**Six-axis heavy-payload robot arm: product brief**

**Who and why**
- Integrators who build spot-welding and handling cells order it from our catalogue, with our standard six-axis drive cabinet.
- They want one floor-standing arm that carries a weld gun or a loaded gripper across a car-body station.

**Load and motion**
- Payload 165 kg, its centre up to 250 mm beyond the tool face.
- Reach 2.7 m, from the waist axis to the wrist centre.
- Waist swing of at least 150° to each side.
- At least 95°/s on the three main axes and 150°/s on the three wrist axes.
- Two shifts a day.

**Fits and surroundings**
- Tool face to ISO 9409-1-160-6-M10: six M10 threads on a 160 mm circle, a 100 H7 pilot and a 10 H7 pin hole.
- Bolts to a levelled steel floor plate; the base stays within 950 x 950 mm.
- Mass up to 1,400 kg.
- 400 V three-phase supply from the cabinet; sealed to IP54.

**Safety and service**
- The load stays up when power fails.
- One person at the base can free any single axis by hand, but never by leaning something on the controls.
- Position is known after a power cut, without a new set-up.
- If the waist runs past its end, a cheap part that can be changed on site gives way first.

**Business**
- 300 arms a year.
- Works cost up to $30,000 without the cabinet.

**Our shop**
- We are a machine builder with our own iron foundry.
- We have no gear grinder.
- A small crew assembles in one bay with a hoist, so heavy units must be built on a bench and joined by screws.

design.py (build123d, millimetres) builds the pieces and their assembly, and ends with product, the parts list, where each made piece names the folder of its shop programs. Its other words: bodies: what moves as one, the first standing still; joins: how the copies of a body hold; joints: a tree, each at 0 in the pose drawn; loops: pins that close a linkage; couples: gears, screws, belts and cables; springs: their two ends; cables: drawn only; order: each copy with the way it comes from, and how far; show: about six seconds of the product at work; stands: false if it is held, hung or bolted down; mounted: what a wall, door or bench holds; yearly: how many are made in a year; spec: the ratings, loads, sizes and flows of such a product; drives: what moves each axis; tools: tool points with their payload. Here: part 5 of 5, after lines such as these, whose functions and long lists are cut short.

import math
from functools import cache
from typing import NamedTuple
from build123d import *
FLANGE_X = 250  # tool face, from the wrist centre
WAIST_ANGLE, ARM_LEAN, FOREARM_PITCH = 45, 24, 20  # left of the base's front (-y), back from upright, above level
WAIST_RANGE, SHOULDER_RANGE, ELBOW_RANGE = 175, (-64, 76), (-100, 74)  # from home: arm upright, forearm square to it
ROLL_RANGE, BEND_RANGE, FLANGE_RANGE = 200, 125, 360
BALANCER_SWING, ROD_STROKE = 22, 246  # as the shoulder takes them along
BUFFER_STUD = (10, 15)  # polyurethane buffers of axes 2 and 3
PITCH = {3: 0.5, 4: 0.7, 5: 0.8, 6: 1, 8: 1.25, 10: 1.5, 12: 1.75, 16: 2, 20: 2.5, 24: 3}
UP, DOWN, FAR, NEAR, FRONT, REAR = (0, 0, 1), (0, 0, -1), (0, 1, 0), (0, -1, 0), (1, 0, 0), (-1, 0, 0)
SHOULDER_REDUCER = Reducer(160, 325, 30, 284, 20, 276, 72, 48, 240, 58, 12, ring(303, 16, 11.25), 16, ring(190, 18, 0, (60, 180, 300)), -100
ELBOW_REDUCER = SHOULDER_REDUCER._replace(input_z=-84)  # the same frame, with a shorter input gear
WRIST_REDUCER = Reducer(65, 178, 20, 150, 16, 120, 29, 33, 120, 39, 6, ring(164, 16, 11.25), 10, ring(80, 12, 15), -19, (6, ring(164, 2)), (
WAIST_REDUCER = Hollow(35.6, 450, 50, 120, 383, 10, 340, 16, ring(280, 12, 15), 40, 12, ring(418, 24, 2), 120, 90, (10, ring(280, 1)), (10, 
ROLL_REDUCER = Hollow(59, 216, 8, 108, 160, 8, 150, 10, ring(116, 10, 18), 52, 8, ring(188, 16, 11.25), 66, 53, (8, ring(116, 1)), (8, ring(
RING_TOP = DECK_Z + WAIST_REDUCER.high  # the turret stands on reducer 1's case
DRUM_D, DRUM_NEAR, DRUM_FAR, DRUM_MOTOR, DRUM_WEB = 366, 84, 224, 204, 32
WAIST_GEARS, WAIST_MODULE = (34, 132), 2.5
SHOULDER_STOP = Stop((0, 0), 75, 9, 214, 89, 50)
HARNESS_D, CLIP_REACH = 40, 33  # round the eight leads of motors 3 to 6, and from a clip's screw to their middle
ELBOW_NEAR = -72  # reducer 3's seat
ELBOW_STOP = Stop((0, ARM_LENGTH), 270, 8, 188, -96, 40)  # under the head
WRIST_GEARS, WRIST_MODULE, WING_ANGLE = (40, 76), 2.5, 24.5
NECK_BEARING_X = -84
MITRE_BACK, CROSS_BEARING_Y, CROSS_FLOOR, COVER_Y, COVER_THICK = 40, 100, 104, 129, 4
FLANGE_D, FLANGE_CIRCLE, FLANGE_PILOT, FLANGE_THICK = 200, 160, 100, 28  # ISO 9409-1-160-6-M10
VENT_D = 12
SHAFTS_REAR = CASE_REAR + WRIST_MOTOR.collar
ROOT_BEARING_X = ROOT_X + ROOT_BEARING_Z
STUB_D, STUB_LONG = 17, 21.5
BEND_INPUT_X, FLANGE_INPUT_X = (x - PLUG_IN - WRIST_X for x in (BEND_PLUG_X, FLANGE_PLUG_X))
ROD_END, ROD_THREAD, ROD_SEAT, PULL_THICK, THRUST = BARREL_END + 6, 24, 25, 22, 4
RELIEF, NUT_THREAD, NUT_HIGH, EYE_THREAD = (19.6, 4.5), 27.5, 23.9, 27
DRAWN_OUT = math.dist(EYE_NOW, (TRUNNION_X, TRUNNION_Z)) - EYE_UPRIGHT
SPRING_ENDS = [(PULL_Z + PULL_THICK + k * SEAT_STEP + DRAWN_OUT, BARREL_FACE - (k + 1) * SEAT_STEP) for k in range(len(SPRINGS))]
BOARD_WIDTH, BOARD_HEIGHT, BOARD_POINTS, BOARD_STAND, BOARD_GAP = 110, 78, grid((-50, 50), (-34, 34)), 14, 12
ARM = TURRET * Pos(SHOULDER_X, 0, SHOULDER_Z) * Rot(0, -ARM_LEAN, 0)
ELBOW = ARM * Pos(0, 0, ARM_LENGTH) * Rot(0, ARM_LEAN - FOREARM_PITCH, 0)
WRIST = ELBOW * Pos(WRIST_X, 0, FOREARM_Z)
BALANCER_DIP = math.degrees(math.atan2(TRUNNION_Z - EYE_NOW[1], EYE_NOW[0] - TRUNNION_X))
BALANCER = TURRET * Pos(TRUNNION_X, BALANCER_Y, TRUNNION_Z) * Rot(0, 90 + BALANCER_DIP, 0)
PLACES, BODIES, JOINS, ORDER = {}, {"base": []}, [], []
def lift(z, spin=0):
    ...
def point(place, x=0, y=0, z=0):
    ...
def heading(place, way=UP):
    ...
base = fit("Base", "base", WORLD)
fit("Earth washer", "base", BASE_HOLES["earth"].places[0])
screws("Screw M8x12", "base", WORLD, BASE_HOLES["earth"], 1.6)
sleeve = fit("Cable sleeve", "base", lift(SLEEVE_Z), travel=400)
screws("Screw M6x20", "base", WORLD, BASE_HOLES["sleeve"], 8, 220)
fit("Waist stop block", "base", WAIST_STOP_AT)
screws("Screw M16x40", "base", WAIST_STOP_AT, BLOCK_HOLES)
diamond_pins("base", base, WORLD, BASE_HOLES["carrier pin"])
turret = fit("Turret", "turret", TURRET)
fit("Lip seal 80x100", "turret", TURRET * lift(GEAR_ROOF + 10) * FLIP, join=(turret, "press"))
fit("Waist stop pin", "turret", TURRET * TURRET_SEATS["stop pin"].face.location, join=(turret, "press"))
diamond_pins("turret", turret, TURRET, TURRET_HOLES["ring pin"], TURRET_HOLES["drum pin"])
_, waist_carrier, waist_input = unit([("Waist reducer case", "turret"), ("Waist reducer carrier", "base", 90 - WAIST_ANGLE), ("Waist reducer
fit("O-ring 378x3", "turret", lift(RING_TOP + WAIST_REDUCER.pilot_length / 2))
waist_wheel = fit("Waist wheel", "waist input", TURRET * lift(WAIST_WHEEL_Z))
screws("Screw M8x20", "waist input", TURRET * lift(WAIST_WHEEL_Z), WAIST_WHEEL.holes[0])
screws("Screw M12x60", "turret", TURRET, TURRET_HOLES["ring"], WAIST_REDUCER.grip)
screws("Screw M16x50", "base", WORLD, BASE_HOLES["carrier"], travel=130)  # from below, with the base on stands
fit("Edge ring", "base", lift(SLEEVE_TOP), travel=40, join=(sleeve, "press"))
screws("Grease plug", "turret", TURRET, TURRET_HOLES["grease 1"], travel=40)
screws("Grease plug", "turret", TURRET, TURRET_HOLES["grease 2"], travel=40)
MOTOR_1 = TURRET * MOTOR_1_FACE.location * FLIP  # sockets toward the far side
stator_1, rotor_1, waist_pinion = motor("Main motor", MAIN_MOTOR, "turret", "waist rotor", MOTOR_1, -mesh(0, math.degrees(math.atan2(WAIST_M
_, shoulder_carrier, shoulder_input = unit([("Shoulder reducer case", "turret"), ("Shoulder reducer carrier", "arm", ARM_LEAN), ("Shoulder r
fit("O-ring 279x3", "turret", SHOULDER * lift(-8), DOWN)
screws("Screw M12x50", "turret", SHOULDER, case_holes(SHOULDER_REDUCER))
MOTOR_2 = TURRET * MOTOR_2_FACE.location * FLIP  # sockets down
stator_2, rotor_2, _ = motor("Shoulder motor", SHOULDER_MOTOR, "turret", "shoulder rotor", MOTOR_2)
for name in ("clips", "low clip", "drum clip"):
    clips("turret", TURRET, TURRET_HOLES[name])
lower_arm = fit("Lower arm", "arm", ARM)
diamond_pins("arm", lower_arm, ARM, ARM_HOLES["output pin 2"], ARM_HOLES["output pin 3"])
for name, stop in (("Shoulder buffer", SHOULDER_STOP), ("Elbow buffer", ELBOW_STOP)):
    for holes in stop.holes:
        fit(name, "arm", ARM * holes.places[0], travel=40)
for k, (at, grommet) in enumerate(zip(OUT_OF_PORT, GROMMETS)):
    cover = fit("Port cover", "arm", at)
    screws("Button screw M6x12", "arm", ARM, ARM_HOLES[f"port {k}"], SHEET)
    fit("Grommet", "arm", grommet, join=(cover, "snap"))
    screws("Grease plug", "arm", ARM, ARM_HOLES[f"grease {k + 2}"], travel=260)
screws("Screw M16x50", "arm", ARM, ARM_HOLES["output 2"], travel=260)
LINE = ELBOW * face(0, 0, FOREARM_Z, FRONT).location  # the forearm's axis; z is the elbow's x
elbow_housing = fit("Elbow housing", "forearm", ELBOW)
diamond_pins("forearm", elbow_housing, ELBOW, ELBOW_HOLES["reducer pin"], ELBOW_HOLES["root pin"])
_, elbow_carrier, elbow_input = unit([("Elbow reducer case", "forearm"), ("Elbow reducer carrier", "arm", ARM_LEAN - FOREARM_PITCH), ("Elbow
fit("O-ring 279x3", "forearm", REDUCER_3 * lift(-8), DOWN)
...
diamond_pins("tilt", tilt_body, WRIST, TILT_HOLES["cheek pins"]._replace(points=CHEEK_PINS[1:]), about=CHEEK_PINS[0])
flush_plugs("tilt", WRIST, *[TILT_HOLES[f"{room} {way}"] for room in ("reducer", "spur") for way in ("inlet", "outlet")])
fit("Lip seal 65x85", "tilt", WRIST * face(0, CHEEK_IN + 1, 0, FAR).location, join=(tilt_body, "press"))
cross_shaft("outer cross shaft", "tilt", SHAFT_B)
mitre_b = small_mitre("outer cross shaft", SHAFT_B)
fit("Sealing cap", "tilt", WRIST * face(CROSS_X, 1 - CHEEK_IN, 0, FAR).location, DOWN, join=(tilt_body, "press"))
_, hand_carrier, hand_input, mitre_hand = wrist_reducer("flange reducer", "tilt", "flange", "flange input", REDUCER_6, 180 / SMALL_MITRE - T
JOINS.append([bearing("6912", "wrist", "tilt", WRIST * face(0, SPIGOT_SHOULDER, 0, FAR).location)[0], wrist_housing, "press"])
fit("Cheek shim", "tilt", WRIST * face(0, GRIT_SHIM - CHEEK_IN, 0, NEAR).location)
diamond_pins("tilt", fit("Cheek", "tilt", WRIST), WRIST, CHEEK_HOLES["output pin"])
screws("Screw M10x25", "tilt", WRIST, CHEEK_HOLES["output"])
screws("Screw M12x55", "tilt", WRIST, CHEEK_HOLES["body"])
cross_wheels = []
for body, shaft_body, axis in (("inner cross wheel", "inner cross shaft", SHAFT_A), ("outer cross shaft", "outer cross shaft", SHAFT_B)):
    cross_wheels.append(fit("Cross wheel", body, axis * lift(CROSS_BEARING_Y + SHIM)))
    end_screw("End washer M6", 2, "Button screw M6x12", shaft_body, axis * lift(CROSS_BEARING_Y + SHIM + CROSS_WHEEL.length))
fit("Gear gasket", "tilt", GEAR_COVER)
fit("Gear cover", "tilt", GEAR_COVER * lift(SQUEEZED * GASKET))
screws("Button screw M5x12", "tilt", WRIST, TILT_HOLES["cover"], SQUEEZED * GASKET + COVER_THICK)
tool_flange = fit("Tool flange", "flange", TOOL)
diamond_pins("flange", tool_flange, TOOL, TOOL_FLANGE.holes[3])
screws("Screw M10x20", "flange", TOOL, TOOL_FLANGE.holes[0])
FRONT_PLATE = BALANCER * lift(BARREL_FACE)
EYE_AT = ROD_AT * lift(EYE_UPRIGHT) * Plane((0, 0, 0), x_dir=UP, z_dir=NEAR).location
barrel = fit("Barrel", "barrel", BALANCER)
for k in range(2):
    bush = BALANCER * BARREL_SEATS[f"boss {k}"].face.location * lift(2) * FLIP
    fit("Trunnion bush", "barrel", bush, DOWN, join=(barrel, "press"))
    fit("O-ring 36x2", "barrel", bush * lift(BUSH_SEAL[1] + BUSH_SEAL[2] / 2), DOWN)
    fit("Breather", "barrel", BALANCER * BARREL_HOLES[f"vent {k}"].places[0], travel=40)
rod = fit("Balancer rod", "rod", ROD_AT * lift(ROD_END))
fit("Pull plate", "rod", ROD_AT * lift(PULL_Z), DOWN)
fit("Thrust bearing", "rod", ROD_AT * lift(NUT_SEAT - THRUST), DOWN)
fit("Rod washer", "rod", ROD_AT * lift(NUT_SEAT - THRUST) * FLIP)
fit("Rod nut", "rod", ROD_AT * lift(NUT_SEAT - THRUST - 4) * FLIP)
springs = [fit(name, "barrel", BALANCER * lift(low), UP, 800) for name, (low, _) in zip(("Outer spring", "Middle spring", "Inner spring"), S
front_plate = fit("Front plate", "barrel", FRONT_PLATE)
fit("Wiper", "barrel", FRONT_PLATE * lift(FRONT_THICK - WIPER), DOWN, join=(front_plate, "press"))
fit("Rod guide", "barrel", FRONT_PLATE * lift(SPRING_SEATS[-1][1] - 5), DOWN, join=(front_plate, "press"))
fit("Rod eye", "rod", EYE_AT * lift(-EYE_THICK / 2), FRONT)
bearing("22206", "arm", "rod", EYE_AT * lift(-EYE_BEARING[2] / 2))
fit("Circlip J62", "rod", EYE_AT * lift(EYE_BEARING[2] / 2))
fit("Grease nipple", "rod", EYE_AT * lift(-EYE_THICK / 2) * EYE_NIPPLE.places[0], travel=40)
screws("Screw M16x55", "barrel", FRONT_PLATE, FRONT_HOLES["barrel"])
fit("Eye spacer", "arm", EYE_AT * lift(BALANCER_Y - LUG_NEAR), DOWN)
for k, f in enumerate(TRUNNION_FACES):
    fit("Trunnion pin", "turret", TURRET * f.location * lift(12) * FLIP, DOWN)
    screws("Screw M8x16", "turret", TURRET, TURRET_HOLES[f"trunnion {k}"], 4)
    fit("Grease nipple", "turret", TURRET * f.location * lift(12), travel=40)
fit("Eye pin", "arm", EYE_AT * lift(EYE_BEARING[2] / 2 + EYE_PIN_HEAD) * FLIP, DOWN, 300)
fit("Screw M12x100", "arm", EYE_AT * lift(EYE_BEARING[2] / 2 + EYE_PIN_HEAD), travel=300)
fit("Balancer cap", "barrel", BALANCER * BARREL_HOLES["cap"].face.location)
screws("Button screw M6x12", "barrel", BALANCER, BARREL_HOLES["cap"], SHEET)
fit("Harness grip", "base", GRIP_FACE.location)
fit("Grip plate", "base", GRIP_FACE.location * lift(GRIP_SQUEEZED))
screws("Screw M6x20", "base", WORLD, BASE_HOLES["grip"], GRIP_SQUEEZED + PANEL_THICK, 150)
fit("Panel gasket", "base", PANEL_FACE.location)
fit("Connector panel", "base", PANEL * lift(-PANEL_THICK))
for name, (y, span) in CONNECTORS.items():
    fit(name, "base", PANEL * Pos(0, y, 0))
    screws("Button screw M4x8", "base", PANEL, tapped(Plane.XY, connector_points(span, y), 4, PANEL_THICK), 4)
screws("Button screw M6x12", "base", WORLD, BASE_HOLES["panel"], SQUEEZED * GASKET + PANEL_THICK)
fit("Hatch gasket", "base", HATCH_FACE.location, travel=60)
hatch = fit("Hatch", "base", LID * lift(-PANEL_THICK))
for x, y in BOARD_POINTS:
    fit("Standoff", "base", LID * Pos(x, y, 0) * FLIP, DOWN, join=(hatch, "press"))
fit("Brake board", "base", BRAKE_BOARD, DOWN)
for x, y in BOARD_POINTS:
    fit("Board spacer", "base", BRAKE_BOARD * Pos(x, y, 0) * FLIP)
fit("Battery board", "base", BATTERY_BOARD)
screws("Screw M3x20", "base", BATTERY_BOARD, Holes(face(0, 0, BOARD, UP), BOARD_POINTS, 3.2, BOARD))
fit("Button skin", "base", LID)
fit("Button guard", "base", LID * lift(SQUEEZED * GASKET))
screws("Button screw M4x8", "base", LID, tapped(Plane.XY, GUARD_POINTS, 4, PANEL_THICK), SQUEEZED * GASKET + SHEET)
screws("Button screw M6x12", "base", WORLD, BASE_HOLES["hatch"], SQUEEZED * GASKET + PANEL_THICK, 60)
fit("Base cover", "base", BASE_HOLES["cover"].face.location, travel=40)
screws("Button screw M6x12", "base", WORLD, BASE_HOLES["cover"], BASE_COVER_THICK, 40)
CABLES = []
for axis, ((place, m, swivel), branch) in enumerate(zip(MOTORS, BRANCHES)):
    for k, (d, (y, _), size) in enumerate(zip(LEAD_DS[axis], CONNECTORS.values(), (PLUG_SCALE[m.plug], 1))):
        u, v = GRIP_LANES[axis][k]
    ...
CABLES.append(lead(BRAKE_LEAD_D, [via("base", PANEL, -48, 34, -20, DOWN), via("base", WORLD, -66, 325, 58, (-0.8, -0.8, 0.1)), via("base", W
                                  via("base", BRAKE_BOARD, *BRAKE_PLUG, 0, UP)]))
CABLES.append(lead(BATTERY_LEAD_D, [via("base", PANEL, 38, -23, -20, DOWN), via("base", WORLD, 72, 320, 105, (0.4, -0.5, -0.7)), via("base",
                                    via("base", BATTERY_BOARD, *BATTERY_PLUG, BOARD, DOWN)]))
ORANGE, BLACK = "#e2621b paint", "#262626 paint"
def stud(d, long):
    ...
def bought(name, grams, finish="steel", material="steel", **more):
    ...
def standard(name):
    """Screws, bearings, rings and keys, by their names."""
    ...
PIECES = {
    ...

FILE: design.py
    **{f"{name} buffer": bought(f"polyurethane stop buffer {stop.d}x{stop.d} with stud M10", grams, ORANGE, "polyurethane", threads=stud(*BUFFER_STUD)) for name, stop, grams in (("Shoulder", SHOULDER_STOP, 165), ("Elbow", ELBOW_STOP, 95))},
    "Rod guide": bought("flanged bronze bush with graphite plugs, self-lubricating, 40x50x70", 450, "bronze", "bronze"),
    "Wiper": bought("rod wiper 40x50x5/8 in a steel case", 12, "black rubber", "rubber NBR"),
    "Shim ring": bought("ground spacer ring 17x20x2, in steps of 0.05", 1.4),
    "Reducer shim": bought("grit-coated friction shim 0.1 thick, cut to the bend reducer's flange", 4.4),
    "Cheek shim": bought("grit-coated friction shim 0.1 thick, cut to the cheek's joint", 6),
    "Snap ring": bought("snap ring SW 45", 3.6, "blackened steel", "spring steel", flexible=True),
    "Harness clip": bought(f"rubber-lined P-clip {HARNESS_D}", 34, "zinc steel"),
    "Grommet": bought("split multi-hole cable grommet 58 for eight leads", 34, "black rubber", "rubber NBR"),
    "Edge ring": bought("rubber edge grommet for tube 80x4", 14, "black rubber", "rubber NBR"),
    "Sealing cap": bought("rubber-coated sealing cap 55x9", 16, "black rubber", "rubber NBR"),
    "Breather": bought("screw plug M12 with breather filter", 11, "blackened steel", threads=stud(VENT_D, 12)),
    "Lip seal 80x100": bought("radial lip seal 80x100x10", 18, "black rubber", "rubber FKM"),
    "Lip seal 65x85": bought("radial lip seal 65x85x8", 13, "black rubber", "rubber FKM"),
    "Thrust bearing": bought("needle thrust bearing AXK 2542 with its washers", 22),
    "Rod nut": bought("self-locking hexagon nut ISO 7042 M24", 120, threads=[{"male": False, "d": ROD_THREAD, "pitch": PITCH[ROD_THREAD], "from": [0, 0, 0], "to": [0, 0, NUT_HIGH]}]),
    "Rod washer": {"bought": "ISO7089 M24"},
    "Earth washer": {"bought": "ISO7089 M8"},
    "Standoff": {"bought": f"STANDOFF M3x{BOARD_STAND}"},
    "Board spacer": {"bought": f"nylon spacer 6x3.2x{BOARD_GAP}", "material": "PA6", "finish": "white plastic"},
    **{f"End washer M{size}": {"bought": f"large washer ISO 7094 M{size}", "material": "steel", "finish": "steel"} for size in (6, 10, 12)},
}
PIECES.update({name: standard(name) for name in PLACES if name not in PIECES})
for name in ("M8x16", "M8x40", "M10x25", "M10x35", "M12x50", "M12x55", "M16x50", "M16x55"):  # painted over with their links
    PIECES[f"Screw {name}"]["finish"] = ORANGE
PIECES["Screw M12x100"]["finish"] = "zinc steel"


MAIN_AXES = ("waist", "shoulder", "elbow", "roll", "bend", "flange")


def hinge(name, on, moves, place, way=UP, span=None, now=0):
    joint = {"name": name, "type": "hinge", "on": on, "moves": moves, "at": point(place), "axis": heading(place, way)}
    if span:
        joint["range"] = [limit - now for limit in span]
    if name in MAIN_AXES[3:]:
        joint["after"] = {other: 0 for other in MAIN_AXES if other != name}
    return joint


def couple(follows, drive, ratio, *between, **more):
    return {"follows": follows, "drive": drive, "ratio": ratio, "between": list(between), **more}


def drive(joint, stator, rotor, rated, peak, speed, **more):
    return {"joint": joint, "by": [stator, rotor], "rated": rated, "peak": peak, "speed": speed, "brake": True, **more}


def pose(seconds, *angles):
    return {"move": dict(zip(MAIN_AXES, angles)), "seconds": seconds}


WRIST_STEP = -WRIST_GEARS[1] / WRIST_GEARS[0]
product = {
    "name": "Six-axis heavy-payload robot arm, 165 kg",
    "yearly": 300,
    "pieces": PIECES,
    "bodies": BODIES,
    "joins": JOINS,
    "joints": [
        hinge("waist", "base", "turret", lift(RING_TOP), UP, (-WAIST_RANGE, WAIST_RANGE), WAIST_ANGLE),
        hinge("shoulder", "turret", "arm", ARM * Pos(0, DRUM_NEAR, 0), FAR, SHOULDER_RANGE, -ARM_LEAN),
        hinge("elbow", "arm", "forearm", ELBOW * Pos(0, ELBOW_NEAR, 0), FAR, ELBOW_RANGE, ARM_LEAN - FOREARM_PITCH),
        hinge("roll", "forearm", "wrist", REDUCER_4 * lift(ROLL_REDUCER.high / 2), UP, (-ROLL_RANGE, ROLL_RANGE)),
        hinge("bend", "wrist", "tilt", WRIST, FAR, (-BEND_RANGE, BEND_RANGE)),
        hinge("flange", "tilt", "flange", REDUCER_6, UP, (-FLANGE_RANGE, FLANGE_RANGE)),
        hinge("waist input", "turret", "waist input", lift(RING_TOP)),
        hinge("waist rotor", "turret", "waist rotor", MOTOR_1, DOWN),
        hinge("shoulder rotor", "turret", "shoulder rotor", MOTOR_2, DOWN),
        hinge("elbow rotor", "forearm", "elbow rotor", MOTOR_3, DOWN),
        hinge("roll shaft", "forearm", "roll shaft", LINE * lift(ROOT_BEARING_X)),
        hinge("roll rotor", "forearm", "roll rotor", MOTOR_4),
        hinge("bend input", "wrist", "bend input", REDUCER_5, DOWN),
        hinge("bend input shaft", "wrist", "bend input shaft", AHEAD * lift(NECK_BEARING_X)),
        hinge("bend shaft", "forearm", "bend shaft", LINE * lift(SHAFTS_REAR)),
        hinge("bend rotor", "forearm", "bend rotor", MOTOR_5),
        hinge("flange input", "tilt", "flange input", REDUCER_6),
        hinge("outer cross shaft", "tilt", "outer cross shaft", SHAFT_B * lift(CROSS_BEARING_Y)),
        hinge("inner cross wheel", "tilt", "inner cross wheel", SHAFT_A * lift(CROSS_BEARING_Y)),
        hinge("inner cross shaft", "wrist", "inner cross shaft", SHAFT_A * lift(CROSS_BEARING_Y)),
        hinge("flange shaft", "wrist", "flange shaft", AHEAD * lift(-MITRE_BACK)),
        hinge("balancer", "turret", "barrel", BALANCER, FAR, (-BALANCER_SWING, BALANCER_SWING), BALANCER_DIP),
        {"name": "balancer rod", "type": "slide", "on": "barrel", "moves": "rod", "at": point(FRONT_PLATE), "axis": heading(BALANCER), "range": [-2 - DRAWN_OUT, ROD_STROKE - DRAWN_OUT]},
    ],
    "loops": [
        {"between": ["rod", "arm"], "at": point(EYE_AT), "axis": heading(EYE_AT)},
        {"between": ["bend shaft", "bend input shaft"], "at": point(AHEAD, 21, 0, BEND_INPUT_X + 16), "axis": heading(AHEAD)},
        {"between": ["inner cross shaft", "inner cross wheel"], "at": point(SHAFT_A, STUB_D / 2, 0, CROSS_BEARING_Y + 10), "axis": heading(SHAFT_A)},
    ],
    "couples": [
        couple("waist input", "waist", WAIST_REDUCER.ratio, waist_input, waist_carrier, unit=True),
        couple("waist rotor", "waist input", -WAIST_GEARS[1] / WAIST_GEARS[0], waist_pinion, waist_wheel),
        couple("shoulder rotor", "shoulder", SHOULDER_REDUCER.ratio, shoulder_input, shoulder_carrier, unit=True),
        couple("elbow rotor", "elbow", -ELBOW_REDUCER.ratio, elbow_input, elbow_carrier, unit=True),
        couple("roll shaft", "roll", ROLL_REDUCER.ratio, roll_input, roll_case, unit=True),
        couple("roll rotor", "roll shaft", WRIST_STEP, roll_pinion, roll_wheel),
        couple("bend input", "bend", WRIST_REDUCER.ratio, bend_input, bend_carrier, unit=True),
        couple("bend input shaft", "bend input", -1, big_pinion, big_wheel),
        couple("bend rotor", "bend shaft", WRIST_STEP, bend_pinion, bend_wheel),
        couple("flange input", "flange", WRIST_REDUCER.ratio, hand_input, hand_carrier, unit=True),
        couple("outer cross shaft", "flange input", -1, mitre_b, mitre_hand),
        couple("inner cross wheel", "outer cross shaft", -1, *cross_wheels),
        couple("flange shaft", "inner cross shaft", 1, mitre_6, mitre_a),
    ],
    # Rated is the lower of the reducer's life rating and what the motor gives through the gears.
    # The gears pass 80%. With 165 kg whose centre lies 250 beyond the flange, the elbow holds 4,740 N m at worst (37 of its motor's 38);
    # the shoulder, whose balancer cancels the lean of the loaded arm, holds 4,890 at worst (38 of 45); the bend 870.
    "drives": [
        drive("waist", stator_1, rotor_1, 3140, 7840, 100),  # its motor could give 152; the cabinet caps it for the stop
        drive("shoulder", stator_2, rotor_2, 4900, 12250, 110),
        drive("elbow", stator_3, rotor_3, 4860, 12250, 130),
        drive("roll", stator_4, rotor_4, 1000, 2500, 175),
        drive("bend", stator_5, rotor_5, 980, 2450, 170, **{"with": "roll"}),
        drive("flange", stator_6, rotor_6, 580, 1700, 280, **{"with": "bend"}),  # it turns with the roll too
    ],
    "tools": [{"on": tool_flange, "at": point(AHEAD, z=FLANGE_X), "payload_kg": 165}],
    "springs": [{"copy": name, "from": ["rod", point(BALANCER, z=low)], "to": ["barrel", point(BALANCER, z=high)]} for name, (low, high) in zip(springs, SPRING_ENDS)],
    # Supply, from the cabinet and its breakers to the two connectors on the base:
    # - 400 V three-phase, one servo drive for each axis. Axes 1 to 3: 24 A rated and 60 A peak, through a 70 A pole for each phase, a lead of 4 mm2 and an M40 plug.
    #   Axes 4 to 6: 7 A and 20 A, through 25 A poles, 1.5 mm2 and an M23 plug.
    # - Earth: a core in each power lead, from the connector's frame to the motor and so to its link; the base has an earth screw of its own.
    # - 24 V, 0.9 A for each brake: the drive's brake output feeds a pair in the power lead.
    # - 24 V, backed by a 7 Ah battery in the cabinet and fused 6.3 A on the brake board, live only while the cabinet's release key is turned, which also opens the stop circuit. A brake is freed while the enable button
    #   and its own are both held. Diodes keep the board off the drives' outputs, and a 33 V suppressor quenches each coil, so that the brakes close at once.
    # - 5 V, 1 A for the six encoders and the motors' thermistors: signal connector, encoder lead, motor plug. The battery board keeps their counts with 4.5 V.
    # - The two-channel stop circuit in the cabinet drops the drives' contactors and brake outputs: torque goes off and the brakes close.
    # - A safety-rated monitor in the cabinet holds the waist to 100 degrees a second and cuts its torque past 150 degrees to either side.
    "cables": CABLES,
    "order": ORDER,
    "show": [pose(1.5, -20, 55, 10, 0, 45, 90), pose(1, -20, 25, 0, 0, 70, 90), pose(2, -130, 75, 0, 90, 40, -180), pose(2, 0, 0, 0, 0, 0, 0)],
    "stands": False,
    "mounted": ["Base-1"],
    "spec": {"grams": 1270000, "volts": 400, "ip": 54, "mates": [[tool_flange, f"PCD {FLANGE_CIRCLE}"]]},
}
